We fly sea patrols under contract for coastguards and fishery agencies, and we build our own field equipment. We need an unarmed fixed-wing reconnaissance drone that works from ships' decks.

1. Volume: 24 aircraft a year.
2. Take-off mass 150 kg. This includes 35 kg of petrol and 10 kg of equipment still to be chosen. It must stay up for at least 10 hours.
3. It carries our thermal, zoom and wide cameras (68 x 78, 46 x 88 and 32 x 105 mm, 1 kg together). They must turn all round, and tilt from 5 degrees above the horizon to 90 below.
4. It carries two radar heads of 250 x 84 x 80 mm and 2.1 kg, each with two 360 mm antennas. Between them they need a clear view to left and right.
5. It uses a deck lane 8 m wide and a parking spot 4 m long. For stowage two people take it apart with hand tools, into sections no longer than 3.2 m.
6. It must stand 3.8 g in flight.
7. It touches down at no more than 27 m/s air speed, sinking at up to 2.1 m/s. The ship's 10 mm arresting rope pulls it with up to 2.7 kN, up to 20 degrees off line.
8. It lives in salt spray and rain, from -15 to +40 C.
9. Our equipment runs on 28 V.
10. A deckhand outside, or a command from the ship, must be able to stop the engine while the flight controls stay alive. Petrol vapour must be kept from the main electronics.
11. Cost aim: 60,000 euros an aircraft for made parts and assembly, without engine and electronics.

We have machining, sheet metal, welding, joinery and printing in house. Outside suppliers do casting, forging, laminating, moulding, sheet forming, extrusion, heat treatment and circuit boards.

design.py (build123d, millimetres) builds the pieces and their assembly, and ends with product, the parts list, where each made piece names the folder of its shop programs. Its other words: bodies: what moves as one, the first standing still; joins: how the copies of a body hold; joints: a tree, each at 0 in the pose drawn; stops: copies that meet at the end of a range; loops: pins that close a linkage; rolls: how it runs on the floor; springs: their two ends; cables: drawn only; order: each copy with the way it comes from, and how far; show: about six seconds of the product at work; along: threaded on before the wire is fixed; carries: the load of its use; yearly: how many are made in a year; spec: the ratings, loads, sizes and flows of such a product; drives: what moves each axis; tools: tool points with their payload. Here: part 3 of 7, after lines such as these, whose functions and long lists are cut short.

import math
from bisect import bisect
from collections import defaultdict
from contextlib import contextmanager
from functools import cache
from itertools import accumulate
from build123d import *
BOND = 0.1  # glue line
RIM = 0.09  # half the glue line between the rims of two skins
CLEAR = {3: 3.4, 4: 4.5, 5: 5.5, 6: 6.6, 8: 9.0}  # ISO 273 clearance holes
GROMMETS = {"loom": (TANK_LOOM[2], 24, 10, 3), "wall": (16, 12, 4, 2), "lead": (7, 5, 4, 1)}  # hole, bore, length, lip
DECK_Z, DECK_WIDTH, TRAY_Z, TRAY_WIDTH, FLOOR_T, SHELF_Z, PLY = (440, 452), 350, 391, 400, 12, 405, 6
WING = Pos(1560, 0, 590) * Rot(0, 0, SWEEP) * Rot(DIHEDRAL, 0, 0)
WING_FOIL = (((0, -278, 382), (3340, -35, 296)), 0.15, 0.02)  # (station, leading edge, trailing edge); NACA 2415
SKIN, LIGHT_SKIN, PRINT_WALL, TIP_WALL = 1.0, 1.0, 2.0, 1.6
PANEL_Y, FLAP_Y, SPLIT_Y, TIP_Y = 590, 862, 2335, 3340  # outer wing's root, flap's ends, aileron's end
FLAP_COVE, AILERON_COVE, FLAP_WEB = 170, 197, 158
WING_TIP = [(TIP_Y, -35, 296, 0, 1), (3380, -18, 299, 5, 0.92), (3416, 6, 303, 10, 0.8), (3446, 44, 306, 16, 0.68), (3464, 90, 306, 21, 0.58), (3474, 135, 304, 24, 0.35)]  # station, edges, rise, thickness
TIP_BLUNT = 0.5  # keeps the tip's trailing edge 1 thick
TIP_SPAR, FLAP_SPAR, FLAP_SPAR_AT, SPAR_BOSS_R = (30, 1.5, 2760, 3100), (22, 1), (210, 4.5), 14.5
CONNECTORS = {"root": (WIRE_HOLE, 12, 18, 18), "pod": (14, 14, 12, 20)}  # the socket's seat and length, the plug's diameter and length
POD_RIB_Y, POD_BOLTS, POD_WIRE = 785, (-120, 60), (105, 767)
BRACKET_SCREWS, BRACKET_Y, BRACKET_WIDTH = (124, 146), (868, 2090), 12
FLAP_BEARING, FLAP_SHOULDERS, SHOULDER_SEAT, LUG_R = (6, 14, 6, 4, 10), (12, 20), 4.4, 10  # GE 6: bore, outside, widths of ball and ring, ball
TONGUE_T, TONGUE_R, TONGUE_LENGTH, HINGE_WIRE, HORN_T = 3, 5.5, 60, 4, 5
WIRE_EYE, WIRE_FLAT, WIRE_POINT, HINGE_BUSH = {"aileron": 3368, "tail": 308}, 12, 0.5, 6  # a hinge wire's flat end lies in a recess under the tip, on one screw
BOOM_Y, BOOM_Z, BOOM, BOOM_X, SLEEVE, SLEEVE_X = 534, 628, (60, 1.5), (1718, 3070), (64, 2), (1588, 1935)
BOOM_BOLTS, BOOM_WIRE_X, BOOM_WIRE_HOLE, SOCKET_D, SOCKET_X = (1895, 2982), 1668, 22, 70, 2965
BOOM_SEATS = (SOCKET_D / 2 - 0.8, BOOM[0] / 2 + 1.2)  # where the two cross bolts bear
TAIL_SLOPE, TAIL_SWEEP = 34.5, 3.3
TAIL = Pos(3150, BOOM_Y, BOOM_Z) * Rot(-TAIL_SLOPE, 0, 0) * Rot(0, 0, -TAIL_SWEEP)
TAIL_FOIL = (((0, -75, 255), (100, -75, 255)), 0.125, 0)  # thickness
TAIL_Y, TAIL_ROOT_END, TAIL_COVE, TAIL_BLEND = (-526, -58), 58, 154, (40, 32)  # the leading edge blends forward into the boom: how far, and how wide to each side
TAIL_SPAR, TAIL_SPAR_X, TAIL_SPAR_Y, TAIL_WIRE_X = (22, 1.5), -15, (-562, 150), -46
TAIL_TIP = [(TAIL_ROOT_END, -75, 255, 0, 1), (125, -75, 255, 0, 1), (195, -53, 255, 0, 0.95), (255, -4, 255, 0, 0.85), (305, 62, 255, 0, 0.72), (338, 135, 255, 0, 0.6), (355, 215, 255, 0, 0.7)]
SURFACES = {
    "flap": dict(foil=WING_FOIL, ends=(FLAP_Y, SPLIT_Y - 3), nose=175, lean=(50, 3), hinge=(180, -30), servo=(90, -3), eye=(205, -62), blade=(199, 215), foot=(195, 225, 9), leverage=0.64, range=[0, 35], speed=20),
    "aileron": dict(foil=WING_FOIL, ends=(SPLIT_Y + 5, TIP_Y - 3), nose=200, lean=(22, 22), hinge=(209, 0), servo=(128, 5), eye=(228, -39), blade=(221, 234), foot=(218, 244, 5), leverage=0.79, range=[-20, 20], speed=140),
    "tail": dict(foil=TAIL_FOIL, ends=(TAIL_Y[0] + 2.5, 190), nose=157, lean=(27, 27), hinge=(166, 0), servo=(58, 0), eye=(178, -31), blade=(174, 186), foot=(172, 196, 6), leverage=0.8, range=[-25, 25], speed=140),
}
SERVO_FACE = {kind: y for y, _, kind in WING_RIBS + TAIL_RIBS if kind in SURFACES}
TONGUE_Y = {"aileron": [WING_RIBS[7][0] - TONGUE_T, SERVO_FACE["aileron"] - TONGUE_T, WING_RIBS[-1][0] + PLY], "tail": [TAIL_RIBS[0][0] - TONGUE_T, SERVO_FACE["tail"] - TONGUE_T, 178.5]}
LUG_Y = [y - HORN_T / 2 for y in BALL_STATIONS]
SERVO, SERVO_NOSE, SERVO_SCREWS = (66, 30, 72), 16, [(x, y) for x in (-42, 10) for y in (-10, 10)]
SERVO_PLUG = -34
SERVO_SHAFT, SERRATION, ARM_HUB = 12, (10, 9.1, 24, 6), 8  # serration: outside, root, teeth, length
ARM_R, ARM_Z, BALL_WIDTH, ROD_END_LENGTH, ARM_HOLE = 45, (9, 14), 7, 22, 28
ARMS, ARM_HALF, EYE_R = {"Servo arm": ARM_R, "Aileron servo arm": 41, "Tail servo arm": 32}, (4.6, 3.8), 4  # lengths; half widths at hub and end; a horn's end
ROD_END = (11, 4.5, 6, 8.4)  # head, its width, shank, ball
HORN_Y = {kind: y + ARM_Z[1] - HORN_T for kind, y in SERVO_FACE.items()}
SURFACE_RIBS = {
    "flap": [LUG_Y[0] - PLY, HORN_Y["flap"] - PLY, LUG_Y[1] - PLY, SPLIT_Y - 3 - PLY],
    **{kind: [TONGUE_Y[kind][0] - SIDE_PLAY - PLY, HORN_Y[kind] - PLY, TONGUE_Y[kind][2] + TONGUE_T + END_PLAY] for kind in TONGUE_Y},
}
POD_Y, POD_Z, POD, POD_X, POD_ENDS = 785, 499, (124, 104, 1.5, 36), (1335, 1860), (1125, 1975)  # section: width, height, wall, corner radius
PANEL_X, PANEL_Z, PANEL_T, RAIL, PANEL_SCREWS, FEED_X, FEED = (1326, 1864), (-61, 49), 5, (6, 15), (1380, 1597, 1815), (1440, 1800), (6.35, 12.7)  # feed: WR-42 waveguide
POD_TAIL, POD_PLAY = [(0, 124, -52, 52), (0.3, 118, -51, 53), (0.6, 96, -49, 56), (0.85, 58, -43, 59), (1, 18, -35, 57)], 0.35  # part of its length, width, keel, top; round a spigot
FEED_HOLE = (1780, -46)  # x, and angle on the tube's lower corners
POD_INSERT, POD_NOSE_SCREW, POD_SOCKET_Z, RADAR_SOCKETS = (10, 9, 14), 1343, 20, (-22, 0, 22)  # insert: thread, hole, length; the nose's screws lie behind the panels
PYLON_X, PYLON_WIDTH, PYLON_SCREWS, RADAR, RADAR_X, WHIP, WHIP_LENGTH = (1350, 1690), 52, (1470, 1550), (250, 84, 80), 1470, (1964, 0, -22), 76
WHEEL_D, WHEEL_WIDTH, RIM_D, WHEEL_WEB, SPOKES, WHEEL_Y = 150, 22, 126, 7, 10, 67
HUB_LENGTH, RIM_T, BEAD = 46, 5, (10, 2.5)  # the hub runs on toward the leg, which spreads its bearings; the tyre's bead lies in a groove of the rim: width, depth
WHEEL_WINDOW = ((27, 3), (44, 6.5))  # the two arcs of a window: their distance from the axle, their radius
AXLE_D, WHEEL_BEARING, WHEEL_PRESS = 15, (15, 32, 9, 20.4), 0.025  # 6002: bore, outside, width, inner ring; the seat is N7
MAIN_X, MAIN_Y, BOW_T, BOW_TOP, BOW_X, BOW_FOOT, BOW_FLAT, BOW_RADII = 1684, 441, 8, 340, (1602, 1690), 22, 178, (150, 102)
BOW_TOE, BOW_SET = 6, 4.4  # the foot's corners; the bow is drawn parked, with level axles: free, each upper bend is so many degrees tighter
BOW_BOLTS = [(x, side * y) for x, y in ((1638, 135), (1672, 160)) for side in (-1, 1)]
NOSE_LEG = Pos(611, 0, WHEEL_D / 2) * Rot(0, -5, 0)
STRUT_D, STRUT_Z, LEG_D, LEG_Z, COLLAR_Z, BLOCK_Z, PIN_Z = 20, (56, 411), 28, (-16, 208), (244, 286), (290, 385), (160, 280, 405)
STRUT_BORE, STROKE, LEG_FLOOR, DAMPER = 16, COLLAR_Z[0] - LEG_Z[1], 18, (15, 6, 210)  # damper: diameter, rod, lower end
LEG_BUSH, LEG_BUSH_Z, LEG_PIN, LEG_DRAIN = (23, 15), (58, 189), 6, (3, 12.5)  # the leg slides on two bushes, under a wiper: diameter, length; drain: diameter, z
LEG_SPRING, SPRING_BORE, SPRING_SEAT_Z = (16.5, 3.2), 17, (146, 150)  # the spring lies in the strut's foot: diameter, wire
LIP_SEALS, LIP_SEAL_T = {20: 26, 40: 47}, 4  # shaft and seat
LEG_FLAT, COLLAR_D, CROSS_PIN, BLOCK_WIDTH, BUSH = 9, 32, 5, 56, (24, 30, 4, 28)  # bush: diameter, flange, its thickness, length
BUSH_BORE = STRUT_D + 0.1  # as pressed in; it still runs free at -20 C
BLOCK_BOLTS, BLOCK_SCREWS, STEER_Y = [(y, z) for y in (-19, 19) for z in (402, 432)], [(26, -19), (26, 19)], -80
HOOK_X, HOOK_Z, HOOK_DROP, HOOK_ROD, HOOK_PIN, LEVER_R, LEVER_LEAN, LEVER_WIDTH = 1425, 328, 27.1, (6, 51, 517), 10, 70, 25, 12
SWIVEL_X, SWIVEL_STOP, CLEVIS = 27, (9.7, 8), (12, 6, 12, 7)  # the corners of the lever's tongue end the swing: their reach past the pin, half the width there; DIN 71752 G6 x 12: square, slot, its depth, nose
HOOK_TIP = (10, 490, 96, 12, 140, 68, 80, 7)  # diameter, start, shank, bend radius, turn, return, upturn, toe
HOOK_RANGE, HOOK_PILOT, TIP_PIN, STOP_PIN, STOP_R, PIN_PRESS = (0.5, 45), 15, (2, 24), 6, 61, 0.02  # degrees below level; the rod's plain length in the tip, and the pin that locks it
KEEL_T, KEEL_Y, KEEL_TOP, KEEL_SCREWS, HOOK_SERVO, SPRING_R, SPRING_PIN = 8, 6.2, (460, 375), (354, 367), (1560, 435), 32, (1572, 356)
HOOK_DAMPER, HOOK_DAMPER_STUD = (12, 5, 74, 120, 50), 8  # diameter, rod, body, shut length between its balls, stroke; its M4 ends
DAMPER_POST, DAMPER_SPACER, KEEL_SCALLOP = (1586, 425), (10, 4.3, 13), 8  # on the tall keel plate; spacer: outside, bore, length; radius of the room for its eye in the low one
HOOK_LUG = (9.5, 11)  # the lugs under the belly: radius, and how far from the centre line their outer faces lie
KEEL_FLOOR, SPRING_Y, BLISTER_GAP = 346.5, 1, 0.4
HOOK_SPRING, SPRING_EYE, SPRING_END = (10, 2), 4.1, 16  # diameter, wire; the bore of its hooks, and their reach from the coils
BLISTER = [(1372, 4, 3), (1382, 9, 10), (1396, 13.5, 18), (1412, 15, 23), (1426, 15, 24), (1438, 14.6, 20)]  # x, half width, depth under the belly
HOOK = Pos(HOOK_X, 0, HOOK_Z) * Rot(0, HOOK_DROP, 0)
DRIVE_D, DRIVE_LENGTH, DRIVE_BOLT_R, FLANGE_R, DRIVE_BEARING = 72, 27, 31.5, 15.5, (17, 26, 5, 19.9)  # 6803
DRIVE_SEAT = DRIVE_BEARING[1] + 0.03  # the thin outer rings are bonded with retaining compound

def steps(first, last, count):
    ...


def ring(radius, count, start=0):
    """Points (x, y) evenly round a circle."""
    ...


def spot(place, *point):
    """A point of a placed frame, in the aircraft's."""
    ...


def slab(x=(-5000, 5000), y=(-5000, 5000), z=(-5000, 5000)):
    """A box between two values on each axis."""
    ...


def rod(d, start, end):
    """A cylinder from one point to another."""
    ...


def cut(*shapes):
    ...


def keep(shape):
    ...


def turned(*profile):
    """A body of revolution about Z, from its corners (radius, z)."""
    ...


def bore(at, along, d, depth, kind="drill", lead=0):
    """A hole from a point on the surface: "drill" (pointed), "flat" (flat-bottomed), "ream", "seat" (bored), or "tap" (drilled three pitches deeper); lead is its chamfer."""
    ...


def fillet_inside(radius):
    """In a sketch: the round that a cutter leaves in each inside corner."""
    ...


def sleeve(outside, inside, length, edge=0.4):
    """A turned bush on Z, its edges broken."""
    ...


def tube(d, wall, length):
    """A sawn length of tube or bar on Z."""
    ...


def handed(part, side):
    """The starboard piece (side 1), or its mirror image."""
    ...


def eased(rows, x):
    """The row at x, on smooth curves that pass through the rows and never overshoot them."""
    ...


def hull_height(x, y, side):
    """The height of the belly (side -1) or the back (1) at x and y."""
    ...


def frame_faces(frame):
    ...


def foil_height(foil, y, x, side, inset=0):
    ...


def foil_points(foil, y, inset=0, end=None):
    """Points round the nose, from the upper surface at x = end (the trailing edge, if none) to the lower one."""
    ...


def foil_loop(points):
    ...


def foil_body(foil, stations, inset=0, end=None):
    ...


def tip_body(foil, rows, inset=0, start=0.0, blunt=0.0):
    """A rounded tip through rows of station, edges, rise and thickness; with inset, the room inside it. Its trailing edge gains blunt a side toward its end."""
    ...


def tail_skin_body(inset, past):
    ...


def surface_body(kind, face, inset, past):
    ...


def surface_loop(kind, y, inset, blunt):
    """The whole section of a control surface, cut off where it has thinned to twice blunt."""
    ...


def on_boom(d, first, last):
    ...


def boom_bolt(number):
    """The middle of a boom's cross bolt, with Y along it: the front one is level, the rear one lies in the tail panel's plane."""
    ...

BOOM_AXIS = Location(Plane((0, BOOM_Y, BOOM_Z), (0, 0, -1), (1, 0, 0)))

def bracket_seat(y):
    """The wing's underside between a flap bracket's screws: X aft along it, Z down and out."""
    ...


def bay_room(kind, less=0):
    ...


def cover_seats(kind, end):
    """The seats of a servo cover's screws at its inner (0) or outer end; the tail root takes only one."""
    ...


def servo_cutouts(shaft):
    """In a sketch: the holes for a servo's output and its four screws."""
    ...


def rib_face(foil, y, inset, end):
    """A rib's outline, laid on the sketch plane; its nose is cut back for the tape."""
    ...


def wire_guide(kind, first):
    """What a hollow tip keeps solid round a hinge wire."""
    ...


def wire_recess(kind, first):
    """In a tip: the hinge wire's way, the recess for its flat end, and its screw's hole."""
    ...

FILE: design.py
@cache
def make_wing_tip(side):
    """Rounded and turned up; its spigot is bonded between the skins."""
    if side < 0:
        return handed(make_wing_tip(1), side)
    with BuildPart() as tip:
        add(tip_body(WING_FOIL, WING_TIP, start=0.2, blunt=TIP_BLUNT))
        add(foil_body(WING_FOIL, (TIP_Y - 9, TIP_Y + 2), SKIN + BOND, AILERON_COVE - PLY - 1))
        cut(tip_body(WING_FOIL, WING_TIP, TIP_WALL, 5) - wire_guide("aileron", TIP_Y), foil_body(WING_FOIL, (TIP_Y - 12, TIP_Y + 7), SKIN + 2.5, AILERON_COVE - PLY - 4))
        wire_recess("aileron", TIP_Y - 1)
    return tip.part

@cache
def make_trailing_fillet(side):
    """The fixed stretch of trailing edge over the pod, which carries the flap's lines on inboard."""
    ends = (PANEL_Y + 0.2, FLAP_Y - 3)
    with BuildPart() as part:
        add(Solid.make_loft([surface_loop("flap", y, 0, 0.6) for y in ends], ruled=True))
        add(slab((FLAP_WEB + PLY + BOND, SURFACES["flap"]["nose"] + 18), ends, (2, 12)))
        cut(Solid.make_loft([surface_loop("flap", y, 1.5, 1) for y in (ends[0] - 1, ends[1] - 2)], ruled=True))
    return handed(part.part, side)


@cache
def make_flap_bracket(number, side=1):
    """Hangs under a rib on two screws and carries a flap's hinge screw, whose shoulder it seats."""
    y, (x, z) = BRACKET_Y[number], SURFACES["flap"]["hinge"]
    seat = Pos(0, -y, 0) * bracket_seat(y)
    foot = [spot(seat, a, 0, b) for a, b in ((-8, 0), (-6, 4), (30, 4), (40, 0))]
    with BuildPart() as bracket:
        with BuildSketch(Plane.XZ):
            Polygon(*((p.X, p.Z) for p in foot[:3]), (x - 2, z - 6), (x + 2, z + 5), (foot[3].X, foot[3].Z), align=None)
            with Locations((x, z)):
                Circle(7)
            fillet_inside(3.5)
        extrude(amount=BRACKET_WIDTH / 2, both=True)
        way = (2 * number - 1) * side
        bore((x, -way * BRACKET_WIDTH / 2, z), (0, way, 0), SHOULDER[0], SHOULDER_SEAT, "flat")
        bore((x, way * BRACKET_WIDTH / 2, z), (0, -way, 0), SHOULDER[1], BRACKET_WIDTH - SHOULDER_SEAT + 2, "tap")
        for a in BRACKET_SCREWS:
            bore(spot(seat, a - BRACKET_SCREWS[0], 0, 0), seat.z_axis.direction, CLEAR[4], 5)
    return bracket.part


# ---------------------------------------------------------------- Control surfaces


def surface_slots(kind, face):
    """Slots (x from, x to, y, width) in a skin, for tongues, lugs and the horn."""
    sizes = SURFACES[kind]
    slots = [(sizes["nose"] - 10, sizes["nose"] + 8, y + TONGUE_T / 2, TONGUE_T + 4) for y in TONGUE_Y.get(kind, [])]
    through = [(HORN_Y[kind], sizes["blade"]), *((y, sizes["foot"]) for y in LUG_Y if kind == "flap")] * (face < 0)
    return slots + [(ends[0] - 3, ends[1] + 3, y + HORN_T / 2, HORN_T + 1) for y, ends in through]


@cache
def make_surface_skin(kind, face, side):
    with BuildPart() as skin:
        add(surface_body(kind, face, 0, 3))
        cut(surface_body(kind, face, LIGHT_SKIN, 6))
        keep(slab(y=SURFACES[kind]["ends"], z=(face * RIM, face * 100)))
        if slots := surface_slots(kind, face):
            with BuildSketch():
                for first, last, y, width in slots:
                    with Locations(((first + last) / 2, y)):
                        SlotOverall(last - first, width)
            extrude(amount=60, both=True, mode=Mode.SUBTRACT)
    return handed(skin.part, side)


@cache
def make_surface_rib(kind, number):
    y = SURFACE_RIBS[kind][number] + PLY
    with BuildPart() as rib:
        extrude(Pos(0, -y - PLY / 2, 0) * Face(surface_loop(kind, y, LIGHT_SKIN + BOND, 1.2)), PLY, (0, 1, 0))
        if kind == "flap":
            x, z = FLAP_SPAR_AT
            cut(rod(FLAP_SPAR[0] + 2 * BOND, (x, -PLY, z), (x, PLY, z)))
        else:
            bore((SURFACES[kind]["hinge"][0], -PLY / 2, 0), (0, 1, 0), HINGE_BUSH - 0.05, PLY + 1)
    return rib.part


@cache
def make_surface_core(kind, number, side):
    """Bonds a control surface's skins into one closed section between two ribs; it comes cut from foam board as the wing's cores do"""
    sizes, ribs = SURFACES[kind], SURFACE_RIBS[kind]
    ends = (ribs[number] + PLY + HORN_T * (kind == "flap" or number > 0) + BOND, ribs[number + 1] - BOND)
    x, z, d = (*FLAP_SPAR_AT, FLAP_SPAR[0]) if kind == "flap" else (*sizes["hinge"], HINGE_WIRE + 1)
    with BuildPart() as core:
        add(Solid.make_loft([surface_loop(kind, y, LIGHT_SKIN + BOND, 1.2) for y in steps(*ends, 2)]))
        cut(rod(d + 2 * BOND, (x, ends[0] - 1, z), (x, ends[1] + 1, z)), *(slab((0, x + 10), (y - 2, y + TONGUE_T + 4)) for y in TONGUE_Y.get(kind, [])))
    return handed(core.part, side)


@cache
def make_flap_spar():
    """Bonded through the flap's ribs, lugs and horn, and takes its bending and twist."""
    return tube(*FLAP_SPAR, SURFACE_RIBS["flap"][-1] + PLY - SURFACE_RIBS["flap"][0])


def spar_boss():
    """In a sketch: the eye by which a lug or horn sits on the flap's spar."""
    with Locations(FLAP_SPAR_AT):
        Circle(SPAR_BOSS_R)
        Circle(FLAP_SPAR[0] / 2 + BOND, mode=Mode.SUBTRACT)


@cache
def make_horn(kind):
    """Its foot is bonded to a rib, and its slim blade stands out through a slot in the lower skin."""
    (first, last, depth), (fore, aft), (x, z) = (SURFACES[kind][key] for key in ("foot", "blade", "eye"))
    with BuildPart() as horn:
        with BuildSketch(Plane.XZ):
            Polygon((first, 5), (first, -depth), (fore, -depth), (x - EYE_R, z), (x + EYE_R, z), (aft, -depth), (last, -depth), (last, 5), align=None)
            with Locations((x, z)):
                Circle(EYE_R)
            if kind == "flap":
                spar_boss()
        extrude(amount=HORN_T / 2, both=True)
        bore((x, -HORN_T / 2, z), (0, 1, 0), 4, HORN_T + 2, "tap")
    return horn.part


@cache
def make_flap_lug():
    (first, last, _), (x, z) = SURFACES["flap"]["foot"], SURFACES["flap"]["hinge"]
    with BuildPart() as lug:
        with BuildSketch(Plane.XZ):
            Polygon((first, 3), (first, z + LUG_R - 1), (x, z + LUG_R - 1), (x + 3, z - LUG_R + 0.5), (last, -19), (last, 3), align=None)
            with Locations((x, z)):
                Circle(LUG_R)
            spar_boss()
        extrude(amount=HORN_T / 2, both=True)
        bore((x, -HORN_T / 2, z), (0, 1, 0), FLAP_BEARING[1] - PIN_PRESS, HORN_T + 1, "ream", lead=0.3)
    return lug.part


@cache
def make_flap_bearing(ball):
    hole, d, width, ring_width, sphere = FLAP_BEARING
    with BuildPart() as part:
        if ball:
            Sphere(sphere / 2)
            keep(slab(z=(-width / 2, width / 2)))
            Cylinder(hole / 2 + 0.01, width, mode=Mode.SUBTRACT)
        else:
            Cylinder(d / 2, ring_width)
            Sphere(sphere / 2 + 0.03, mode=Mode.SUBTRACT)
    return part.part


def wire_length(kind):
    return WIRE_EYE[kind] + WIRE_FLAT / 2 - SURFACE_RIBS[kind][0] + 1.5


@cache
def make_hinge_wire(kind):
    """Slides in dry from the tip, and stands still in the tongues; its end is pressed flat to one side, and pierced."""
    r, length = HINGE_WIRE / 2, wire_length(kind)
    with BuildPart() as wire:
        add(turned((0, 0), (r - WIRE_POINT, 0), (r, WIRE_POINT), (r, length - WIRE_FLAT - 2.4 * r), (0, length - WIRE_FLAT - 2.4 * r)))
        with BuildSketch(Plane.XY.offset(length - WIRE_FLAT - 2.4 * r)):
            Circle(r)
        with BuildSketch(Plane.XY.offset(length - WIRE_FLAT)):
            with Locations((0.6 * r, 0)):
                Rectangle(0.8 * r, 3.92 * r)
        loft()
        add(slab((0.2 * r, r), (-1.96 * r, 1.96 * r), (length - WIRE_FLAT, length)))
        cut(rod(3.2, (-r, 0, length - WIRE_FLAT / 2), (r, 0, length - WIRE_FLAT / 2)))
    return wire.part


@cache
def make_tongue():
    """A hinge leaf of laminate, which holds the hinge wire."""
    with BuildPart() as tongue:
        with BuildSketch(Plane.XZ):
            Rectangle(TONGUE_LENGTH, 2 * TONGUE_R, align=(Align.MAX, Align.CENTER))
            Circle(TONGUE_R)
        extrude(amount=TONGUE_T / 2, both=True)
        bore((0, TONGUE_T / 2, 0), (0, -1, 0), HINGE_WIRE + 0.1, TONGUE_T + 1, "ream", lead=0.5)
    return tongue.part


# ---------------------------------------------------------------- Tail


@cache
def make_tail_skin():
    """The under skin of either panel."""
    half = (TAIL_Y[1] - TAIL_Y[0]) / 2 - 0.15
    with BuildPart() as skin:
        add(tail_skin_body(0, 5))
        cut(tail_skin_body(LIGHT_SKIN, 10))
        keep(slab((-200, TAIL_COVE), (-half, half), (RIM, 100)))
    return skin.part


@cache
def make_tail_upper_skin(side):
    """The same shape, notched for the servo's cover."""
    with BuildPart() as skin:
        add(make_tail_skin())
        cut(Pos(0, -sum(TAIL_Y) / 2, 0) * bay_room("tail"))
    return handed(skin.part, side)


@cache
def make_tail_rib(servo):
    with BuildPart() as rib:
        with BuildSketch(Plane.XZ):
            add(rib_face(TAIL_FOIL, 0, LIGHT_SKIN + BOND, TAIL_COVE - PLY))
            for x, d in ((TAIL_SPAR_X, TAIL_SPAR[0] + 2 * BOND), (TAIL_WIRE_X, 12)):
                with Locations((x, 0)):
                    Circle(d / 2, mode=Mode.SUBTRACT)
            if servo:
                servo_cutouts(SURFACES["tail"]["servo"])
            else:
                with Locations((52, 0)):
                    SlotOverall(84, 18, mode=Mode.SUBTRACT)
        extrude(amount=PLY / 2, both=True)
    return rib.part


@cache
def make_tail_spar():
    return tube(*TAIL_SPAR, TAIL_SPAR_Y[1] - TAIL_SPAR_Y[0])


def tail_spar_room(d, first, last):
    return rod(d, (TAIL_SPAR_X, first, 0), (TAIL_SPAR_X, last, 0))


@cache
def make_tail_root(side):
    """Where the boom runs into the tail panel: a socket that tapers away, and a stretch of the panel round the spar."""
    if side < 0:
        return handed(make_tail_root(1), side)

    def cone(inset):
        r = BOOM[0] / 2 + 2.5 - inset
        outline = [(r, 0, BOOM_X[1]), (r - 3, 0, 3150), (r - 11, 0, 3220), (12 - inset, 0, 3262), (5 - inset, 0, 3288 - 3 * inset)]
        corners = [outline[-1], (0, 0, outline[-1][2]), (0, 0, SOCKET_X), (r, 0, SOCKET_X), outline[0]]
        edges = [Edge.make_spline([Vector(p) for p in outline], [(0, 0, 1), (-0.3, 0, 1)]), *(Edge.make_line(a, b) for a, b in zip(corners, corners[1:]))]
        return BOOM_AXIS * Rot(0, 0, 90 - TAIL_SLOPE) * Solid.revolve(Face(Wire(edges)), 360, Axis.Z)

    def blended(y):
        lead, reach = TAIL_FOIL[0][0][1], TAIL_BLEND[0] * math.exp(-(y / TAIL_BLEND[1]) ** 4)
        return foil_loop([p - Vector(reach * (min(p.X - TAIL_SPAR_X, 0) / (lead - TAIL_SPAR_X)) ** 2, 0, 0) for p in foil_points(TAIL_FOIL, y, 0, TAIL_COVE)])

    ends, arm, r = (TAIL_Y[1] + BOND, TAIL_ROOT_END - BOND), SURFACES["tail"]["servo"][0], BOOM_SEATS[1]
    seat = cover_seats("tail", 1)[0]
    x, y, _ = seat.position
    with BuildPart() as root:
        add(TAIL * Solid.make_loft([blended(y) for y in steps(*ends, 16)]))
        add(cone(0))
        cut(TAIL * foil_body(TAIL_FOIL, (ends[0] - 1, ends[1] - 4), 2.5, TAIL_COVE - 4), cone(3.5))
        add(TAIL * tail_spar_room(TAIL_SPAR[0] + 6, ends[0], ends[1] - 1))
        cut(TAIL * tail_spar_room(TAIL_SPAR[0] + 2 * BOND, -100, 100), on_boom(BOOM[0] + 2 * BOND, SOCKET_X - 1, BOOM_X[1]))
        cut(TAIL * slab((arm - 17, arm + 17), (ends[0] - 1, SERVO_FACE["tail"] + ARM_Z[1] + 2), (-40, 0)))
        cut(TAIL * bay_room("tail"))
        add(TAIL * (slab((x - 8, x + 8), (y - 6, y + 9), (9, 30)) & foil_body(TAIL_FOIL, ends, LIGHT_SKIN + BOND, TAIL_COVE)))
        cut(TAIL * seat * rod(2.3, (0, 0, 0), (0, 0, -14)))
        cut(boom_bolt(1) * rod(CLEAR[6], (0, -50, 0), (0, 50, 0)), *(boom_bolt(1) * rod(14, (0, way * r, 0), (0, way * 50, 0)) for way in (-1, 1)))
    return root.part


@cache
def make_tail_tip(side):
    """The rounded end of the panel below the boom, notched for the ruddervator."""
    if side < 0:
        return handed(make_tail_tip(1), side)
    end, tongue = SURFACES["tail"]["ends"][1] + 3, TONGUE_Y["tail"][2]
    with BuildPart() as room:
        add(tip_body(TAIL_FOIL, TAIL_TIP, TIP_WALL, 3))
        cut(slab((TAIL_COVE - 3, 300), (0, end + 3)), slab((100, 300), (tongue - 3, tongue + TONGUE_T + 3)), tail_spar_room(TAIL_SPAR[0] + 5, 0, TAIL_SPAR_Y[1] + 3), *wire_guide("tail", end))
    with BuildPart() as tip:
        add(tip_body(TAIL_FOIL, TAIL_TIP))
        add(slab((TAIL_TIP[-1][2] - 14, TAIL_TIP[-1][2] + 0.2), (end - 1, TAIL_TIP[-1][0] - 0.5), (-0.55, 0.55)))  # the least trailing edge that prints
        cut(slab((TAIL_COVE, 300), (0, end)), tail_spar_room(TAIL_SPAR[0] + 2 * BOND, 0, TAIL_SPAR_Y[1] + 0.5))
        cut(room.part)
        cut(slab((SURFACES["tail"]["hinge"][0] - TONGUE_LENGTH, 300), (tongue - BOND, tongue + TONGUE_T + BOND), (-TONGUE_R - BOND, TONGUE_R + BOND)))
        wire_recess("tail", end - 1)
        cut(*(rod(18, (x, TAIL_ROOT_END - 5, 0), (x, TAIL_ROOT_END + 10, 0)) for x in (30, 85)))  # powder leaves here
    return tip.part


@cache
def make_tail_apex():
    """The arch that joins the two panels, with a socket for each spar."""
    end = spot(TAIL, 90, TAIL_Y[0], 0)
    centre = end.Z - end.Y / math.tan(math.radians(TAIL_SLOPE))

    def arch(y, inset, last):
        points = [spot(TAIL, *p) for p in foil_points(TAIL_FOIL, y, inset, last)]
        polar = [(p.X, math.hypot(p.Y, p.Z - centre), math.atan2(p.Y, p.Z - centre)) for p in points]
        return Solid.make_loft([foil_loop([Vector(x, r * math.sin(a * t), centre + r * math.cos(a * t)) for x, r, a in polar]) for t in steps(-1, 1, 8)])

    def both(shape):
        return TAIL * shape, mirror(TAIL * shape, Plane.XZ)

    with BuildPart() as apex:
        add(arch(TAIL_Y[0], 0, None))
        cut(arch(TAIL_Y[0] - 4, TIP_WALL, 205))
        add(both(slab((TAIL_SPAR_X - 14, TAIL_SPAR_X + 14), (TAIL_SPAR_Y[0] - 3, TAIL_Y[0] - 1), (-17, 12))))
        cut(*both(tail_spar_room(TAIL_SPAR[0] + 2 * BOND, TAIL_SPAR_Y[0] - 0.5, TAIL_Y[0] + 5)))
        cut(*both(rod(20, (60, TAIL_Y[0] - 10, 0), (60, TAIL_Y[0] + 5, 0))))  # powder leaves here
    return apex.part


# ---------------------------------------------------------------- Pods: X as the aircraft's, Y and Z from the pod's axis

POD_AXIS = Pos(0, POD_Y, POD_Z)


def feed_seat(way):
    """Where an antenna's lead leaves the tube, with Z pointing out."""
    (x, angle), r = FEED_HOLE, POD[3]
    out = Vector(0, way * math.cos(math.radians(angle)), math.sin(math.radians(angle)))
    return Location(Plane(Vector(x, way * (POD[0] / 2 - r), r - POD[1] / 2) + out * r, (1, 0, 0), out))


def pod_loft(rows, inset=0):
    """Through sections (x, scale, rise) that turn from the tube's rounded box to a round tip."""
    loops = []
    for x, size, rise in rows:
        width, height = POD[0] * size - 2 * inset, POD[1] * size - 2 * inset
        radius = min(POD[3] * size * (1 + 0.8 * (1 - size)) - inset, 0.48 * height)
        loops.append(Plane.YZ.offset(x) * Pos(0, rise) * Wire.make_rect(width, height).fillet_2d(radius, Wire.make_rect(width, height).vertices()))
    return Solid.make_loft(loops)


@cache
def make_pod_tube():
    with BuildPart() as part:
        with BuildSketch(Plane.YZ.offset(POD_X[0])):
            RectangleRounded(POD[0], POD[1], POD[3])
            RectangleRounded(POD[0] - 2 * POD[2], POD[1] - 2 * POD[2], POD[3] - POD[2], mode=Mode.SUBTRACT)
        extrude(amount=POD_X[1] - POD_X[0])
        wire = spot(WING, *POD_WIRE, -40)
        for x, y, d in [(x, 0, CLEAR[5]) for x in PYLON_SCREWS] + [(wire.X, side * (wire.Y - POD_Y), GROMMETS["wall"][0]) for side in (-1, 1)]:
            bore((x, y, POD[1] / 2), (0, 0, -1), d, POD[2] + 1)
        for seat in map(feed_seat, (1, -1)):
            bore(seat.position, -seat.z_axis.direction, GROMMETS["lead"][0], POD[2] + 1)
        for way in (1, -1):
            bore((POD_NOSE_SCREW, way * POD[0] / 2, 0), (0, -way, 0), 3.2, POD[2] + 1)
    return part.part


def pod_spigot(first, last, inset):
    return pod_loft([(first, 1, 0), (last, 1, 0)], POD[2] + POD_PLAY + inset)


@cache
def make_pod_nose():
    first, last = POD_ENDS[0], POD_X[0] - BOND
    rows = [(first + (last - first) * t * t, max((1 - (1 - t * t) ** 1.9) ** 0.54, 0.05), 0) for t in steps(0, 1, 10)]
    with BuildPart() as nose:
        add(pod_loft(rows))
        add(pod_spigot(last - 4, last + 20, 0))
        cut(pod_loft(rows[2:-1] + [(last - 8, 0.995, 0)], 2.2), pod_spigot(last - 10, last + 21, 2))
        for way in (1, -1):
            add(rod(9, (POD_NOSE_SCREW, way * (POD[0] / 2 - 3), 0), (POD_NOSE_SCREW, way * (POD[0] / 2 - 10), 0)))
            cut(rod(2.3, (POD_NOSE_SCREW, way * POD[0] / 2, 0), (POD_NOSE_SCREW, way * (POD[0] / 2 - 11), 0)))
    return nose.part


@cache
def make_pod_tail(side):
    """Keeps its height and narrows to an upright edge; it has a small fin inboard and, to starboard, a seat for the whip aerial."""
    def boat(start, end, inset):
        loops = []
        for t in steps(start, end, 8):
            width, keel, top = eased(POD_TAIL, t)
            outline = Wire.make_rect(width - 2 * inset * (1 + t * t), top - keel - 2 * inset)
            loops.append(Plane.YZ.offset(first + (last - first) * t) * Pos(0, (keel + top) / 2) * outline.fillet_2d(width * POD[3] / POD[0] * (1 - 0.4 * t * (1 - t)) - inset, outline.vertices()))
        return Solid.make_loft(loops)

    first, last = POD_X[1] + BOND, POD_ENDS[1]
    with BuildPart() as tail:
        add(boat(0, 1, 0))
        with BuildSketch(Plane.XY.offset(6)):
            Polygon((first + 4, -40), (first + 4, -64), (first + 62, -140), (first + 74, -140), (last - 25, -10), align=None)
        extrude(amount=2, both=True)
        add(pod_spigot(first - 20, first + 4, 0))
        cut(boat(0.07, 0.96, PRINT_WALL), pod_spigot(first - 21, first + 10, 2))
        if side > 0:
            add(Pos(WHIP) * rod(12, (0, 0, 3), (0, 0, -22)))
            cut(Pos(WHIP) * rod(6.2, (0, 0, 0), (0, 0, -30)), Pos(WHIP) * rod(4, (0, 0, 0), (0, 0, 4)))
    return handed(tail.part, side)


@cache
def make_pod_rail():
    """Bonded along each flank, and tapped for the panel."""
    with BuildPart() as rail:
        add(slab((POD_X[0] + 15, POD_X[1] - 15), (-RAIL[0] / 2, RAIL[0] / 2), (-RAIL[1] / 2, RAIL[1] / 2)))
        for x in PANEL_SCREWS:
            bore((x, -RAIL[0] / 2, 0), (0, 1, 0), 4, RAIL[0] + 2, "tap")
    return rail.part


@cache
def make_pod_panel():
    with BuildPart() as panel:
        with BuildSketch(Plane.XZ):
            with Locations((sum(PANEL_X) / 2, sum(PANEL_Z) / 2)):
                RectangleRounded(PANEL_X[1] - PANEL_X[0], PANEL_Z[1] - PANEL_Z[0], 5)
            with Locations([(x, 0) for x in PANEL_SCREWS]):
                Circle(CLEAR[4] / 2, mode=Mode.SUBTRACT)
        extrude(amount=PANEL_T / 2, both=True)
    return panel.part


@cache
def make_radar_antenna():
    """Lies along a panel's lower edge and looks out through it."""
    with BuildPart() as bar:
        Box(FEED_X[1] - FEED_X[0], *FEED)
    return bar.part


def pod_bolt_seats():
    """Where the pod's bolts enter the pylon."""
    return [WING * Pos(x, POD_RIB_Y, foil_height(WING_FOIL, POD_RIB_Y - 9, x, -1) - 1) for x in POD_BOLTS]


@cache
def make_pylon(side):
    floor, wire = POD_Z + POD[1] / 2, spot(WING, *POD_WIRE, -40)
    with BuildPart() as pylon:
        with BuildSketch(Plane.XY.offset(floor)):
            with Locations((sum(PYLON_X) / 2, POD_Y)):
                SlotOverall(PYLON_X[1] - PYLON_X[0], PYLON_WIDTH)
        extrude(amount=45)
        with BuildSketch(Plane.XY.offset(floor)):  # hollow but for a spine, and posts round the screws and the socket
            with Locations((sum(PYLON_X) / 2, POD_Y)):
                SlotOverall(PYLON_X[1] - PYLON_X[0] - 6, PYLON_WIDTH - 6)
                Rectangle(PYLON_X[1] - PYLON_X[0], 4, mode=Mode.SUBTRACT)
            with Locations([(x, POD_Y) for x in (*PYLON_SCREWS, *(seat.position.X for seat in pod_bolt_seats()))]):
                Rectangle(22, PYLON_WIDTH, mode=Mode.SUBTRACT)
            with Locations((wire.X, POD_Y)):
                Rectangle(26, PYLON_WIDTH, align=(Align.CENTER, Align.MAX), mode=Mode.SUBTRACT)
        extrude(amount=45, mode=Mode.SUBTRACT)
        cut(WING * foil_body(WING_FOIL, (700, 860), -0.02), rod(10, (wire.X, wire.Y, floor), (wire.X, wire.Y, 620)), rod(20.6, (wire.X, wire.Y, floor), (wire.X, wire.Y, floor + 2.5)))
        cut(rod(CONNECTORS["pod"][0], (wire.X, wire.Y, floor + POD_SOCKET_Z - CONNECTORS["pod"][1]), (wire.X, wire.Y, 620)))
        for x in PYLON_SCREWS:
            cut(rod(CLEAR[5], (x, POD_Y, floor), (x, POD_Y, 620)), rod(11, (x, POD_Y, floor + 8), (x, POD_Y, 620)))
        cut(*(seat * rod(POD_INSERT[1], (0, 0, 5), (0, 0, -POD_INSERT[2] - 2)) for seat in pod_bolt_seats()))
    return handed(pylon.part, side)


# ---------------------------------------------------------------- Landing gear


def teardrop():
    """A window between two spokes."""
    (near, small), (far, large) = WHEEL_WINDOW
    lean = math.asin((large - small) / (far - near))
    a, b = (Vector(x - r * math.sin(lean), r * math.cos(lean)) for x, r in WHEEL_WINDOW)
    c, d = Vector(b.X, -b.Y), Vector(a.X, -a.Y)
    return Face(Wire([Edge.make_line(a, b), Edge.make_three_point_arc(b, (far + large, 0), c), Edge.make_line(c, d), Edge.make_three_point_arc(d, (near - small, 0), a)]))


HUB_END = WHEEL_WIDTH / 2 - HUB_LENGTH


def bead(play):
    """The rim's groove, or with play the tyre's bead."""
    width, depth = BEAD[0] - 2 * play, BEAD[1] - play
    return Pos(0, 0, -width / 2) * tube(RIM_D + 2, depth + 1, width)


@cache
def make_wheel():
    _, seat, width, _ = WHEEL_BEARING
    with BuildPart() as wheel:
        Cylinder(RIM_D / 2, WHEEL_WEB)
        add(rod(seat + 8, (0, 0, HUB_END), (0, 0, WHEEL_WIDTH / 2)))
        with BuildSketch():
            Circle(RIM_D / 2)
            Circle(RIM_D / 2 - RIM_T, mode=Mode.SUBTRACT)
        extrude(amount=WHEEL_WIDTH / 2, both=True)
        with BuildSketch():
            with PolarLocations(0, SPOKES):
                add(teardrop())
            Circle(seat / 2 - 1.5)
        extrude(amount=HUB_LENGTH, both=True, mode=Mode.SUBTRACT)
        cut(bead(0))
        for z, way in ((WHEEL_WIDTH / 2, -1), (HUB_END, 1)):
            bore((0, 0, z), (0, 0, way), seat - WHEEL_PRESS, width, "seat", lead=0.4)
    return wheel.part


@cache
def make_tyre():
    with BuildPart() as tyre:
        with BuildSketch(Plane.XZ):
            with Locations((RIM_D / 2 + 0.05, 0)):
                Rectangle((WHEEL_D - RIM_D) / 2 - 0.05, WHEEL_WIDTH, align=(Align.MIN, Align.CENTER))
            fillet(vertices().group_by(Axis.X)[-1], 8)
        revolve(axis=Axis.Z)
        add(bead(0.05))
    return tyre.part


SPACER_D = (19, 30)
SPACERS = {"bearing": HUB_LENGTH - 2 * WHEEL_BEARING[2], "main": WHEEL_Y + HUB_END - BOW_T / 2, "nose": WHEEL_Y + HUB_END - LEG_FLAT}


@cache
def make_spacer(kind):
    """The main spacers widen toward the bow, and clamp the axle square to it."""
    length, hole, r = SPACERS[kind], AXLE_D / 2 + 0.05, SPACER_D[0] / 2
    if kind != "main":
        return sleeve(2 * r, 2 * hole, length, 0.3)
    foot = SPACER_D[1] / 2
    with BuildPart() as spacer:
        add(turned((hole + 0.3, 0), (foot - 0.3, 0), (foot, 0.3), (foot, 3), (r, length - 6), (r, length - 0.3), (r - 0.3, length), (hole + 0.3, length), (hole, length - 0.3), (hole, 0.3)))
    return spacer.part


def tapped_bar(d, length, thread, depth):
    with BuildPart() as bar:
        add(turned((0, 0), (d / 2 - 0.5, 0), (d / 2, 0.5), (d / 2, length - 0.5), (d / 2 - 0.5, length), (0, length)))
        bore((0, 0, 0), (0, 0, 1), thread, depth, "tap")
        bore((0, 0, length), (0, 0, -1), thread, depth, "tap")
    return bar.part


AXLE_LENGTH = 2 * WHEEL_Y + WHEEL_WIDTH - 0.4  # short of the bearings, so that the end screws clamp them


@cache
def make_axle():
    return tapped_bar(AXLE_D - 0.01, AXLE_LENGTH, 10, 21)


def bow_runs():
    """The bow's middle line from the centre to an axle: (length, radius or None); each bend turns 45 degrees."""
    first, second = (r + BOW_T / 2 for r in BOW_RADII)
    s = math.sqrt(0.5)
    slope = MAIN_Y - BOW_FLAT - first * s - second * (1 - s)
    drop = BOW_TOP - BOW_T / 2 - first * (1 - s) - slope - second * s - WHEEL_D / 2
    return [(BOW_FLAT, None), (first * math.pi / 4, first), (slope / s, None), (second * math.pi / 4, second), (drop, None)]


@cache
def make_bow():
    """The main gear's spring: a rolled plate that narrows to a square foot at each axle."""
    runs = bow_runs()
    with BuildLine() as middle:
        last = Line((0, BOW_TOP - BOW_T / 2), (BOW_FLAT, BOW_TOP - BOW_T / 2))
        for length, radius in runs[1:]:
            last = JernArc(last @ 1, last % 1, radius, -45) if radius else PolarLine(last @ 1, length, direction=last % 1)
    path, total = Plane.YZ * middle.wire(), sum(length for length, _ in runs)

    def across(s, first, last, thick):
        p, t = path @ (s / total), path % (s / total)
        return Plane((0, p.Y, p.Z), (1, 0, 0), t) * Pos((first + last) / 2, 0) * Wire.make_rect(last - first, thick)

    taper = [(BOW_FLAT + (total - BOW_FLAT) * t, *(a + (b - a) * t for a, b in zip(BOW_X, (MAIN_X - BOW_FOOT, MAIN_X + BOW_FOOT)))) for t in steps(0, 1, 16)]
    with BuildPart() as leg:
        sweep(Face(across(0, BOW_X[0] - 10, MAIN_X + 40, BOW_T)), path)
        keep(Solid.make_loft([across(*row, BOW_T + 6) for row in taper]))
        with BuildSketch(Plane.XZ.offset(-MAIN_Y)):
            with Locations((MAIN_X, WHEEL_D / 2)):
                Rectangle(2 * BOW_FOOT, BOW_FOOT, align=(Align.CENTER, Align.MAX))
            fillet(vertices().group_by(Axis.Y)[0], BOW_TOE)
        extrude(amount=BOW_T / 2, both=True)
    with BuildPart() as bow:
        add([slab(BOW_X, (-BOW_FLAT, BOW_FLAT), (BOW_TOP - BOW_T, BOW_TOP)), leg.part, handed(leg.part, -1)])
        for side in (1, -1):
            bore((MAIN_X, side * (MAIN_Y + BOW_T / 2), WHEEL_D / 2), (0, -side, 0), AXLE_D, BOW_T + 2, "ream", lead=0.4)
        for x, y in BOW_BOLTS:
            bore((x, y, BOW_TOP), (0, 0, -1), CLEAR[8], BOW_T + 1)
    return bow.part


def pin_hole(d, z):
    bore((0, -d / 2, z), (0, 1, 0), CROSS_PIN, d + 2)


STRUT_SLOT = (PIN_Z[0] + STROKE / 2 + 0.55, STROKE + 1, LEG_PIN + 0.1)  # middle, run, width
SPRING_FOOT = LEG_FLOOR - 0.3 * (STRUT_D + 1 - LEG_SPRING[0])  # in the drill's cone


@cache
def make_strut():
    """The leg's cross pin runs in its slot, steers the wheels, and holds the leg on in flight."""
    middle, run, width = STRUT_SLOT
    with BuildPart() as strut:
        add(Pos(0, 0, STRUT_Z[0]) * sleeve(STRUT_D - 0.04, STRUT_BORE, STRUT_Z[1] - STRUT_Z[0], 0.5))
        with BuildSketch(Plane.XZ):
            with Locations((0, middle)):
                SlotCenterToCenter(run, width, rotation=90)
        extrude(amount=STRUT_D, both=True, mode=Mode.SUBTRACT)
        bore((0, 0, STRUT_Z[0]), (0, 0, 1), SPRING_BORE, SPRING_SEAT_Z[1] - STRUT_Z[0])
        for z in PIN_Z[1:]:
            pin_hole(STRUT_D, z)
    return strut.part


@cache
def make_leg_spring():
    """Stands between the floor of the leg's bore and the seat in the strut, 8 shorter than it is sold."""
    return tube(*LEG_SPRING, SPRING_SEAT_Z[0] - SPRING_FOOT)


@cache
def make_spring_seat():
    """Lies against the step in the strut's bore"""
    with BuildPart() as seat:
        r, length = SPRING_BORE / 2 - 0.05, SPRING_SEAT_Z[1] - SPRING_SEAT_Z[0]
        add(turned((0, 0), (r - 0.3, 0), (r, 0.3), (r, length + 0.03), (r - 1, length + 0.63), (0, length + 0.63)))
    return seat.part


@cache
def make_leg_bush():
    return sleeve(LEG_BUSH[0] + 0.04, STRUT_D + 0.02, LEG_BUSH[1], 0.4)


@cache
def make_lip_seal(d):
    """For a shaft of diameter d, with its lip toward +Z; it is drawn as it is sold."""
    r, seat, width = d / 2, LIP_SEALS[d] / 2 + 0.04, LIP_SEAL_T
    with BuildPart() as seal:
        add(turned((r + 0.8, 0), (seat - 0.3, 0), (seat, 0.3), (seat, width), (seat - 1, width), (seat - 1, 1.4), (r + 1.2, 1.4), (r + 0.7, width - 0.6), (r - 0.15, width - 0.9)))
    return seal.part


@cache
def make_damper(piston):
    """Lies in the strut: its body hangs on the collar's pin, its rod is pressed on the leg's."""
    (d, stem, foot), z = DAMPER, PIN_Z[not piston]
    with BuildPart() as damper:
        if piston:
            add([rod(d - 3, (0, 0, z - 6), (0, 0, z + 6)), rod(stem, (0, 0, z), (0, 0, foot + 18))])
        else:
            add(rod(d, (0, 0, foot), (0, 0, z + 6)))
            cut(rod(stem + 0.06, (0, 0, foot), (0, 0, foot + STROKE + 22)))
        cut(rod(LEG_PIN - PIN_PRESS if piston else CROSS_PIN + 0.1, (0, -d, z), (0, d, z)))
    return damper.part


@cache
def make_nose_leg():
    (foot, top), r = LEG_Z, LEG_D / 2
    with BuildPart() as leg:
        add(turned((0, foot), (r - 2, foot), (r, foot + 2), (r, top - 0.3), (r - 0.3, top), (0, top)))
        bore((0, 0, top), (0, 0, -1), STRUT_D + 1, top - LEG_FLOOR)
        bore((0, 0, top), (0, 0, -1), LEG_BUSH[0], top - LEG_BUSH_Z[0] + 1, "ream")
        bore((0, 0, top), (0, 0, -1), LIP_SEALS[STRUT_D], LIP_SEAL_T, "seat")
        bore((r, 0, LEG_DRAIN[1]), (-1, 0, 0), LEG_DRAIN[0], r)
        for side in (1, -1):
            bore((0, side * r, 0), (0, -side, 0), SPACER_D[0] + 1, r - LEG_FLAT, "flat")
        bore((0, LEG_FLAT, 0), (0, -1, 0), AXLE_D, LEG_D, "ream")
        bore((0, -r, PIN_Z[0]), (0, 1, 0), LEG_PIN - PIN_PRESS, LEG_D + 2, "ream")
    return leg.part

@cache
def make_collar():
    """Takes the nose wheels' load up into the lower bush."""
    with BuildPart() as collar:
        add(Pos(0, 0, COLLAR_Z[0]) * sleeve(COLLAR_D, STRUT_D, COLLAR_Z[1] - COLLAR_Z[0], 0.8))
        pin_hole(COLLAR_D, PIN_Z[1])
    return collar.part


def on_gear_frame(y, z):
    """A point of the gear frame's front face, in the nose leg's frame."""
    return spot(NOSE_LEG.inverse(), frame_faces("gear")[0], y, z)


@cache
def make_nose_block():
    """Holds the strut's two bushes at their lean."""
    a, b = on_gear_frame(0, 300), on_gear_frame(0, 500)
    back = [(a.X + (b.X - a.X) * (z - a.Z) / (b.Z - a.Z), z) for z in BLOCK_Z]
    with BuildPart() as block:
        with BuildSketch(Plane.XZ):
            Polygon((-18, BLOCK_Z[0]), *back, (-18, BLOCK_Z[1]), align=None)
        extrude(amount=BLOCK_WIDTH / 2, both=True)
        bore((0, 0, BLOCK_Z[1]), (0, 0, -1), BUSH[0], BLOCK_Z[1] - BLOCK_Z[0] + 2, "ream", lead=0.5)
        for y, z in BLOCK_BOLTS:
            bore(on_gear_frame(y, z), on_gear_frame(y, z) - spot(NOSE_LEG.inverse(), 700, y, z), 6, 14, "tap")
        for x, y in BLOCK_SCREWS:
            bore((x, y, BLOCK_Z[1]), (0, 0, -1), 5, 11, "tap")
    return block.part


@cache
def make_strut_bush():
    d, flange, thick, length = BUSH
    with BuildPart() as bush:
        add(turned((BUSH_BORE / 2, 0), (flange / 2, 0), (flange / 2, thick), (d / 2, thick), (d / 2, length - 0.5), (d / 2 - 0.5, length), (BUSH_BORE / 2, length)))
    return bush.part


STEERING = Pos(0, STEER_Y, BLOCK_Z[1]) * Rot(0, 0, 90)  # the steering servo, in the nose leg's frame


@cache
def make_steering_plate():
    with BuildPart() as plate:
        with BuildSketch():
            Polygon((-18, 28), (-18, STEER_Y - 52), (18, STEER_Y - 52), (18, -44), (36, -28), (36, 28), align=None)
            fillet(vertices(), 5)
            Circle(BUSH[0] / 2 + 0.2, mode=Mode.SUBTRACT)
            with Locations(BLOCK_SCREWS):
                Circle(CLEAR[5] / 2, mode=Mode.SUBTRACT)
            servo_cutouts(Pos(0, STEER_Y) * Rot(0, 0, 90))
        extrude(amount=PLY)
    return plate.part


STEER_ARM_Z = BLOCK_Z[1] + PLY + BUSH[2] + 0.1, BLOCK_Z[1] + ARM_Z[1]


@cache
def make_steering_arm():
    with BuildPart() as arm:
        with BuildSketch(Plane.XY.offset(STEER_ARM_Z[0])):
            Polygon((0, -11), (0, 11), (-ARM_R, 6), (-ARM_R, -6), align=None)
            Circle(BUSH[1] / 2)
            with Locations((-ARM_R, 0)):
                Circle(6)
            fillet_inside(4.5)
        extrude(amount=STEER_ARM_Z[1] - STEER_ARM_Z[0])
        add(rod(BUSH[1], (0, 0, STEER_ARM_Z[0]), (0, 0, STRUT_Z[1])))
        bore((0, 0, STRUT_Z[1]), (0, 0, -1), STRUT_D, 19, "ream", lead=0.4)
        bore((-ARM_R, 0, STEER_ARM_Z[1]), (0, 0, -1), 4, 6, "tap")
        pin_hole(BUSH[1], PIN_Z[2])
    return arm.part


# ---------------------------------------------------------------- Hook

LEVER = Rot(0, LEVER_LEAN - HOOK_DROP, 0)  # Z along the lever, in the hook's frame
HOOK_DRIVE = Location(Plane((HOOK_SERVO[0], -KEEL_Y - KEEL_T, HOOK_SERVO[1]), (1, 0, 0), (0, 1, 0)))
LEVER_FACE = ARM_Z[1] - KEEL_Y - KEEL_T
LEVER_DOWN = HOOK * Rot(0, HOOK_RANGE[1] - HOOK_DROP, 0) * LEVER
HOOK_STOP = spot(LEVER_DOWN, 6 + STOP_PIN / 2, 0, STOP_R)  # the pin that the lever meets with the hook right down


@cache
def make_keel(tall):
    """A cheek of the hook's fork, between the wing and spar frames; the tall one carries the servo and the damper."""
    first, last, floor, top = frame_faces("wing")[1], frame_faces("spar")[0], KEEL_FLOOR, KEEL_TOP[1]
    lug, out = HOOK_LUG[0], -1 if tall else 1
    tower = [(last, top + 25), (HOOK_SERVO[0] + 22, KEEL_TOP[0]), (HOOK_SERVO[0] - 55, KEEL_TOP[0]), (HOOK_SERVO[0] - 100, top)] if tall else [(last, top)]
    with BuildPart() as keel:
        with BuildSketch(Plane.XZ):
            Polygon((first, floor), (HOOK_X - lug, floor), (HOOK_X - lug, HOOK_Z), (HOOK_X + lug, HOOK_Z), (HOOK_X + lug, floor), (last, floor), *tower, (first, top), align=None)
            with Locations((HOOK_X, HOOK_Z)):
                Circle(lug)
            if tall:
                with Locations(HOOK_SERVO):
                    Circle(7, mode=Mode.SUBTRACT)
            else:
                eye = spot(LEVER_DOWN, 0, 0, LEVER_R)
                with Locations((eye.X, eye.Z)):
                    Circle(KEEL_SCALLOP, mode=Mode.SUBTRACT)
        extrude(amount=KEEL_T / 2, both=True)
        cut(slab(y=(out * (HOOK_LUG[1] - KEEL_Y - KEEL_T / 2), out * KEEL_T), z=(0, floor)))
        bore((HOOK_X, -out * KEEL_T / 2, HOOK_Z), (0, out, 0), HOOK_PIN - PIN_PRESS, KEEL_T + 2, "ream", lead=0.4)
        bore((SPRING_PIN[0], KEEL_T / 2, SPRING_PIN[1]), (0, -1, 0), 4 - PIN_PRESS, KEEL_T + 2, "ream")
        if tall:
            bore((HOOK_STOP.X, KEEL_T / 2, HOOK_STOP.Z), (0, -1, 0), STOP_PIN - PIN_PRESS, KEEL_T + 2, "ream")
            bore((DAMPER_POST[0], KEEL_T / 2, DAMPER_POST[1]), (0, -1, 0), 4, KEEL_T + 2, "tap")
        for z in KEEL_SCREWS:
            bore((first, 0, z), (1, 0, 0), 4, 10, "tap")
            bore((last, 0, z), (-1, 0, 0), 4, 10, "tap")
        for x, z in SERVO_SCREWS * tall:
            bore((HOOK_SERVO[0] + x, KEEL_T / 2, HOOK_SERVO[1] + z), (0, -1, 0), 8.5, KEEL_T - PLY, "flat")
            bore((HOOK_SERVO[0] + x, KEEL_T / 2, HOOK_SERVO[1] + z), (0, -1, 0), CLEAR[4], KEEL_T + 1)
    return keel.part


@cache
def make_hook_lever():
    eye, spring = (spot(LEVER, 0, 0, r) for r in (LEVER_R, SPRING_R))
    with BuildPart() as lever:
        with BuildSketch(Plane.XZ):
            Circle(HOOK_LUG[0])
            Rectangle(SWIVEL_X + SWIVEL_STOP[0], CLEVIS[1] - 0.1, align=(Align.MIN, Align.CENTER))
            arm = [spot(LEVER, x, 0, z) for x, z in ((6, 0), (6, LEVER_R), (-6, LEVER_R), (-6, 0))]
            Polygon(*((p.X, p.Z) for p in arm), align=None)
            with Locations((eye.X, eye.Z)):
                Circle(6)
            fillet_inside(3.5)
        extrude(amount=LEVER_WIDTH / 2, both=True)
        flank = [(SWIVEL_X - 12, -LEVER_WIDTH / 2), (SWIVEL_X, -SWIVEL_STOP[1]), (SWIVEL_X + SWIVEL_STOP[0], -SWIVEL_STOP[1])]
        with BuildSketch():  # the tongue widens toward its end, so that its corners meet the clevis squarely enough to stop it
            Polygon(*flank, *((x, -y) for x, y in flank[::-1]), align=None)
        extrude(amount=CLEVIS[1] / 2 - 0.05, both=True)
        cut(LEVER * slab(y=(LEVER_FACE, LEVER_WIDTH), z=(21, 100)))
        bore((0, LEVER_WIDTH / 2, 0), (0, -1, 0), HOOK_PIN + 0.05, LEVER_WIDTH + 2, "ream", lead=0.4)
        bore((eye.X, LEVER_FACE, eye.Z), (0, -1, 0), 4, 8, "tap")
        bore((spring.X, LEVER_FACE, spring.Z), (0, -1, 0), 4 - PIN_PRESS, 8, "ream")
        bore((SWIVEL_X, 0, CLEVIS[1] / 2 - 0.05), (0, 0, -1), 6.05, CLEVIS[1] + 2, "ream")
    return lever.part


HOOK_SWING = math.degrees(math.asin(CLEVIS[2] / math.hypot(*SWIVEL_STOP)) - math.atan2(*SWIVEL_STOP))


@cache
def make_clevis():
    """Lets the hook's rod trail sideways after the rope; from its pin."""
    (square, slot, depth, nose), end = CLEVIS, HOOK_ROD[1] - SWIVEL_X
    with BuildPart() as clevis:
        add(slab((-nose, depth + 3), (-square / 2, square / 2), (-square / 2, square / 2)))
        chamfer(edges().filter_by(Axis.Z).group_by(Axis.X)[0], 3)
        add(rod(square - 2, (depth, 0, 0), (end, 0, 0)))
        cut(slab((-nose, depth), z=(-slot / 2, slot / 2)), rod(6.02, (0, 0, -square), (0, 0, square)), rod(HOOK_ROD[0], (depth, 0, 0), (end, 0, 0)))
    return clevis.part


HOOK_ROD_START, HOOK_GRIP = HOOK_ROD[1] - 10, HOOK_ROD[2] - HOOK_TIP[1]
HOOK_THREADS = (16, HOOK_GRIP - HOOK_PILOT)  # in the clevis, with its jam nut, and in the tip


@cache
def make_hook_rod():
    with BuildPart() as part:
        add(tube(HOOK_ROD[0], 0, HOOK_ROD[2] - HOOK_ROD_START))
        bore((-HOOK_ROD[0] / 2, 0, HOOK_TIP[1] + TIP_PIN[1] - HOOK_ROD_START), (1, 0, 0), TIP_PIN[0], HOOK_ROD[0] + 1)
    return part.part


@cache
def make_hook_tip():
    """Its plain mouth takes the rod's bending, so that the thread behind it takes only the pull."""
    d, _, shank, radius, turn, back, upturn, toe = HOOK_TIP
    with BuildLine() as path:
        last = Line((0, 0), (shank, 0))
        for angle, length in ((turn, back), (upturn, toe)):
            last = JernArc(last @ 1, last % 1, radius, -angle)
            last = PolarLine(last @ 1, length, direction=last % 1)
    with BuildPart() as tip:
        with BuildSketch(Plane.YZ):
            Circle(d / 2)
        sweep(path=path.wire())
        bore((TIP_PIN[1], 0, d / 2), (0, 0, -1), TIP_PIN[0], d + 1)
        bore((0, 0, 0), (1, 0, 0), HOOK_ROD[0] + 0.05, HOOK_PILOT, "flat")
        bore((0, 0, 0), (1, 0, 0), HOOK_ROD[0], HOOK_GRIP + 2, "tap")
    return tip.part


@cache
def make_blister():
    """The low fairing ahead of the hook's pivot and along its lugs, open behind and below for the lever."""
    def section(x):
        half, depth = eased(BLISTER, x)
        outline = Wire.make_rect(2 * half, 2 * depth + 20)
        return Plane.YZ.offset(x) * Pos(0, belly + 10) * outline.fillet_2d(min(0.9 * half, 7), outline.vertices())

    belly, (lug, half) = hull_height(HOOK_X, 0, -1), HOOK_LUG
    with BuildPart() as blister:
        add(Solid.make_loft([section(x) for x in steps(BLISTER[0][0], BLISTER[-1][0], 8)]))
        keep(slab(z=(0, belly - BOND)))
        cut(slab((HOOK_X - lug - BLISTER_GAP, 1500), (-half - BLISTER_GAP, half + BLISTER_GAP), (0, 400)))
    return blister.part


def spring_ends():
    """The two pins that the hook's spring hangs on."""
    return spot(HOOK * LEVER, 0, SPRING_Y, SPRING_R), Vector(SPRING_PIN[0], SPRING_Y, SPRING_PIN[1])


@cache
def make_hook_spring():
    a, b = spring_ends()
    length, (d, wire) = (b - a).length, HOOK_SPRING
    with BuildPart() as spring:
        add(Pos(0, 0, SPRING_END) * tube(d, wire, length - 2 * SPRING_END))
        for eye, way in ((0, 1), (length, -1)):
            add(Plane.XZ * Pos(0, eye, -wire / 2) * tube(SPRING_EYE + 2 * wire, wire, wire))
            add(slab((2.6, 2.6 + wire), (-wire / 2, wire / 2), (eye, eye + (SPRING_END + 1) * way)))
    return spring.part


@cache
def make_hook_damper(piston):
    """Slows the hook's fall onto its stop, and its bounce off the deck; each half lies along X from the ball link on its end"""
    (d, stem, length, shut, _), start = HOOK_DAMPER, ROD_END_LENGTH
    floor = start + HOOK_DAMPER_STUD
    with BuildPart() as damper:
        add(rod(4, (start - HOOK_DAMPER_STUD, 0, 0), (start, 0, 0)))
        if piston:
            add(rod(stem, (start, 0, 0), (shut - floor, 0, 0)))
        else:
            add(rod(d, (start, 0, 0), (start + length, 0, 0)))
            cut(rod(stem + 0.06, (floor, 0, 0), (start + length, 0, 0)))
    return damper.part


# ---------------------------------------------------------------- Servos and linkages


@cache
def make_servo():
    length, width, height = SERVO
    with BuildPart() as servo:
        with BuildSketch():
            with Locations((SERVO_NOSE - length / 2, 0)):
                RectangleRounded(length, width, 3)
        extrude(amount=-height)
        cut(rod(SERVO_SHAFT + 0.06, (0, 0, 0), (0, 0, -10)))
        for x, y in SERVO_SCREWS:
            bore((x, y, 0), (0, 0, -1), 4, 9, "tap")
        add(Pos(SERVO_PLUG, 0, -height) * Rot(180, 0, 0) * socket())
    return servo.part


def spline(d, first, last):
    """The throttle's shaft with its two flats."""
    return rod(d, (0, 0, first), (0, 0, last)) & slab(y=(1 - d / 2, d / 2 - 1))


def serration(play):
    """A servo's serrated shaft end, or with play its seat in the arm."""
    outside, root, teeth, length = SERRATION
    corners = [p for pair in zip(ring(outside / 2 + play, teeth), ring(root / 2 + play, teeth, 180 / teeth)) for p in pair]
    return Solid.extrude(Face(Wire.make_polygon([(x, y, ARM_Z[0]) for x, y in corners])), (0, 0, length + 10 * play))


@cache
def make_servo_output():
    with BuildPart() as output:
        add([rod(SERVO_SHAFT, (0, 0, -10), (0, 0, ARM_Z[0])), serration(0)])
        bore((0, 0, ARM_Z[0] + SERRATION[3]), (0, 0, -1), 4, 11, "tap")
    return output.part


@cache
def make_servo_arm(name):
    (hub, end), reach = ARM_HALF, ARMS[name]
    with BuildPart() as arm:
        with BuildSketch(Plane.XY.offset(ARM_Z[0])):
            Circle(8)
            Polygon((0, -hub), (reach, -end), (reach, end), (0, hub), align=None)
            with Locations((reach, 0)):
                Circle(end)
        extrude(amount=ARM_Z[1] - ARM_Z[0])
        add(rod(16, (0, 0, ARM_Z[0]), (0, 0, ARM_Z[0] + ARM_HUB)))
        cut(serration(0.02), rod(CLEAR[4], (0, 0, 0), (0, 0, 20)), rod(4, (reach, 0, 0), (reach, 0, 20)))
    return arm.part


@cache
def make_hinge_bush():
    return sleeve(HINGE_BUSH, HINGE_WIRE + 0.08, PLY, 0.3)


@cache
def make_rod_end():
    head, width, shank, ball = ROD_END
    with BuildPart() as end:
        Cylinder(head / 2, width)
        add(rod(shank, (7, 0, 0), (ROD_END_LENGTH, 0, 0)))
        add(slab((0, 8), (-2.2, 2.2), (-1.8, 1.8)))
        Sphere(ball / 2 + 0.03, mode=Mode.SUBTRACT)
        cut(rod(4, (ROD_END_LENGTH - 12, 0, 0), (ROD_END_LENGTH, 0, 0)))
    return end.part


@cache
def make_rod_end_ball():
    with BuildPart() as ball:
        Sphere(ROD_END[3] / 2)
        keep(slab(z=(-BALL_WIDTH / 2, BALL_WIDTH / 2)))
        Cylinder(2.02, 10, mode=Mode.SUBTRACT)
    return ball.part


# ---------------------------------------------------------------- Turret: the drive of both axes, along its shaft

FLANGE_D, FLANGE_Z, HOUSING_LENGTH, CAP_RIM, MOTOR_Z, MOTOR_D = 40, (-6.5, -1), 22, 25, (8, 16), (54, 35, 34)


@cache
def make_drive_housing():
    r, seat, stator = DRIVE_D / 2, DRIVE_SEAT / 2, MOTOR_D[0] / 2 + 0.02
    with BuildPart() as housing:
        add(turned((seat + 0.4, 0), (r - 0.5, 0), (r, 0.5), (r, HOUSING_LENGTH - 0.5), (r - 0.5, HOUSING_LENGTH), (stator + 0.4, HOUSING_LENGTH), (stator, HOUSING_LENGTH - 0.4),
                   (stator, MOTOR_Z[0]), (stator - 2, MOTOR_Z[0]), (stator - 2, 6.5), (seat - 1, 6.5), (seat - 1, 5), (seat, 5), (seat, 0.4)))
        for x, y in ring(DRIVE_BOLT_R, 4, 45):
            bore((x, y, HOUSING_LENGTH), (0, 0, -1), CLEAR[4], HOUSING_LENGTH + 1)
        for x, y in ring(DRIVE_BOLT_R, 2):
            bore((x, y, HOUSING_LENGTH), (0, 0, -1), 3, 9, "tap")
    return housing.part
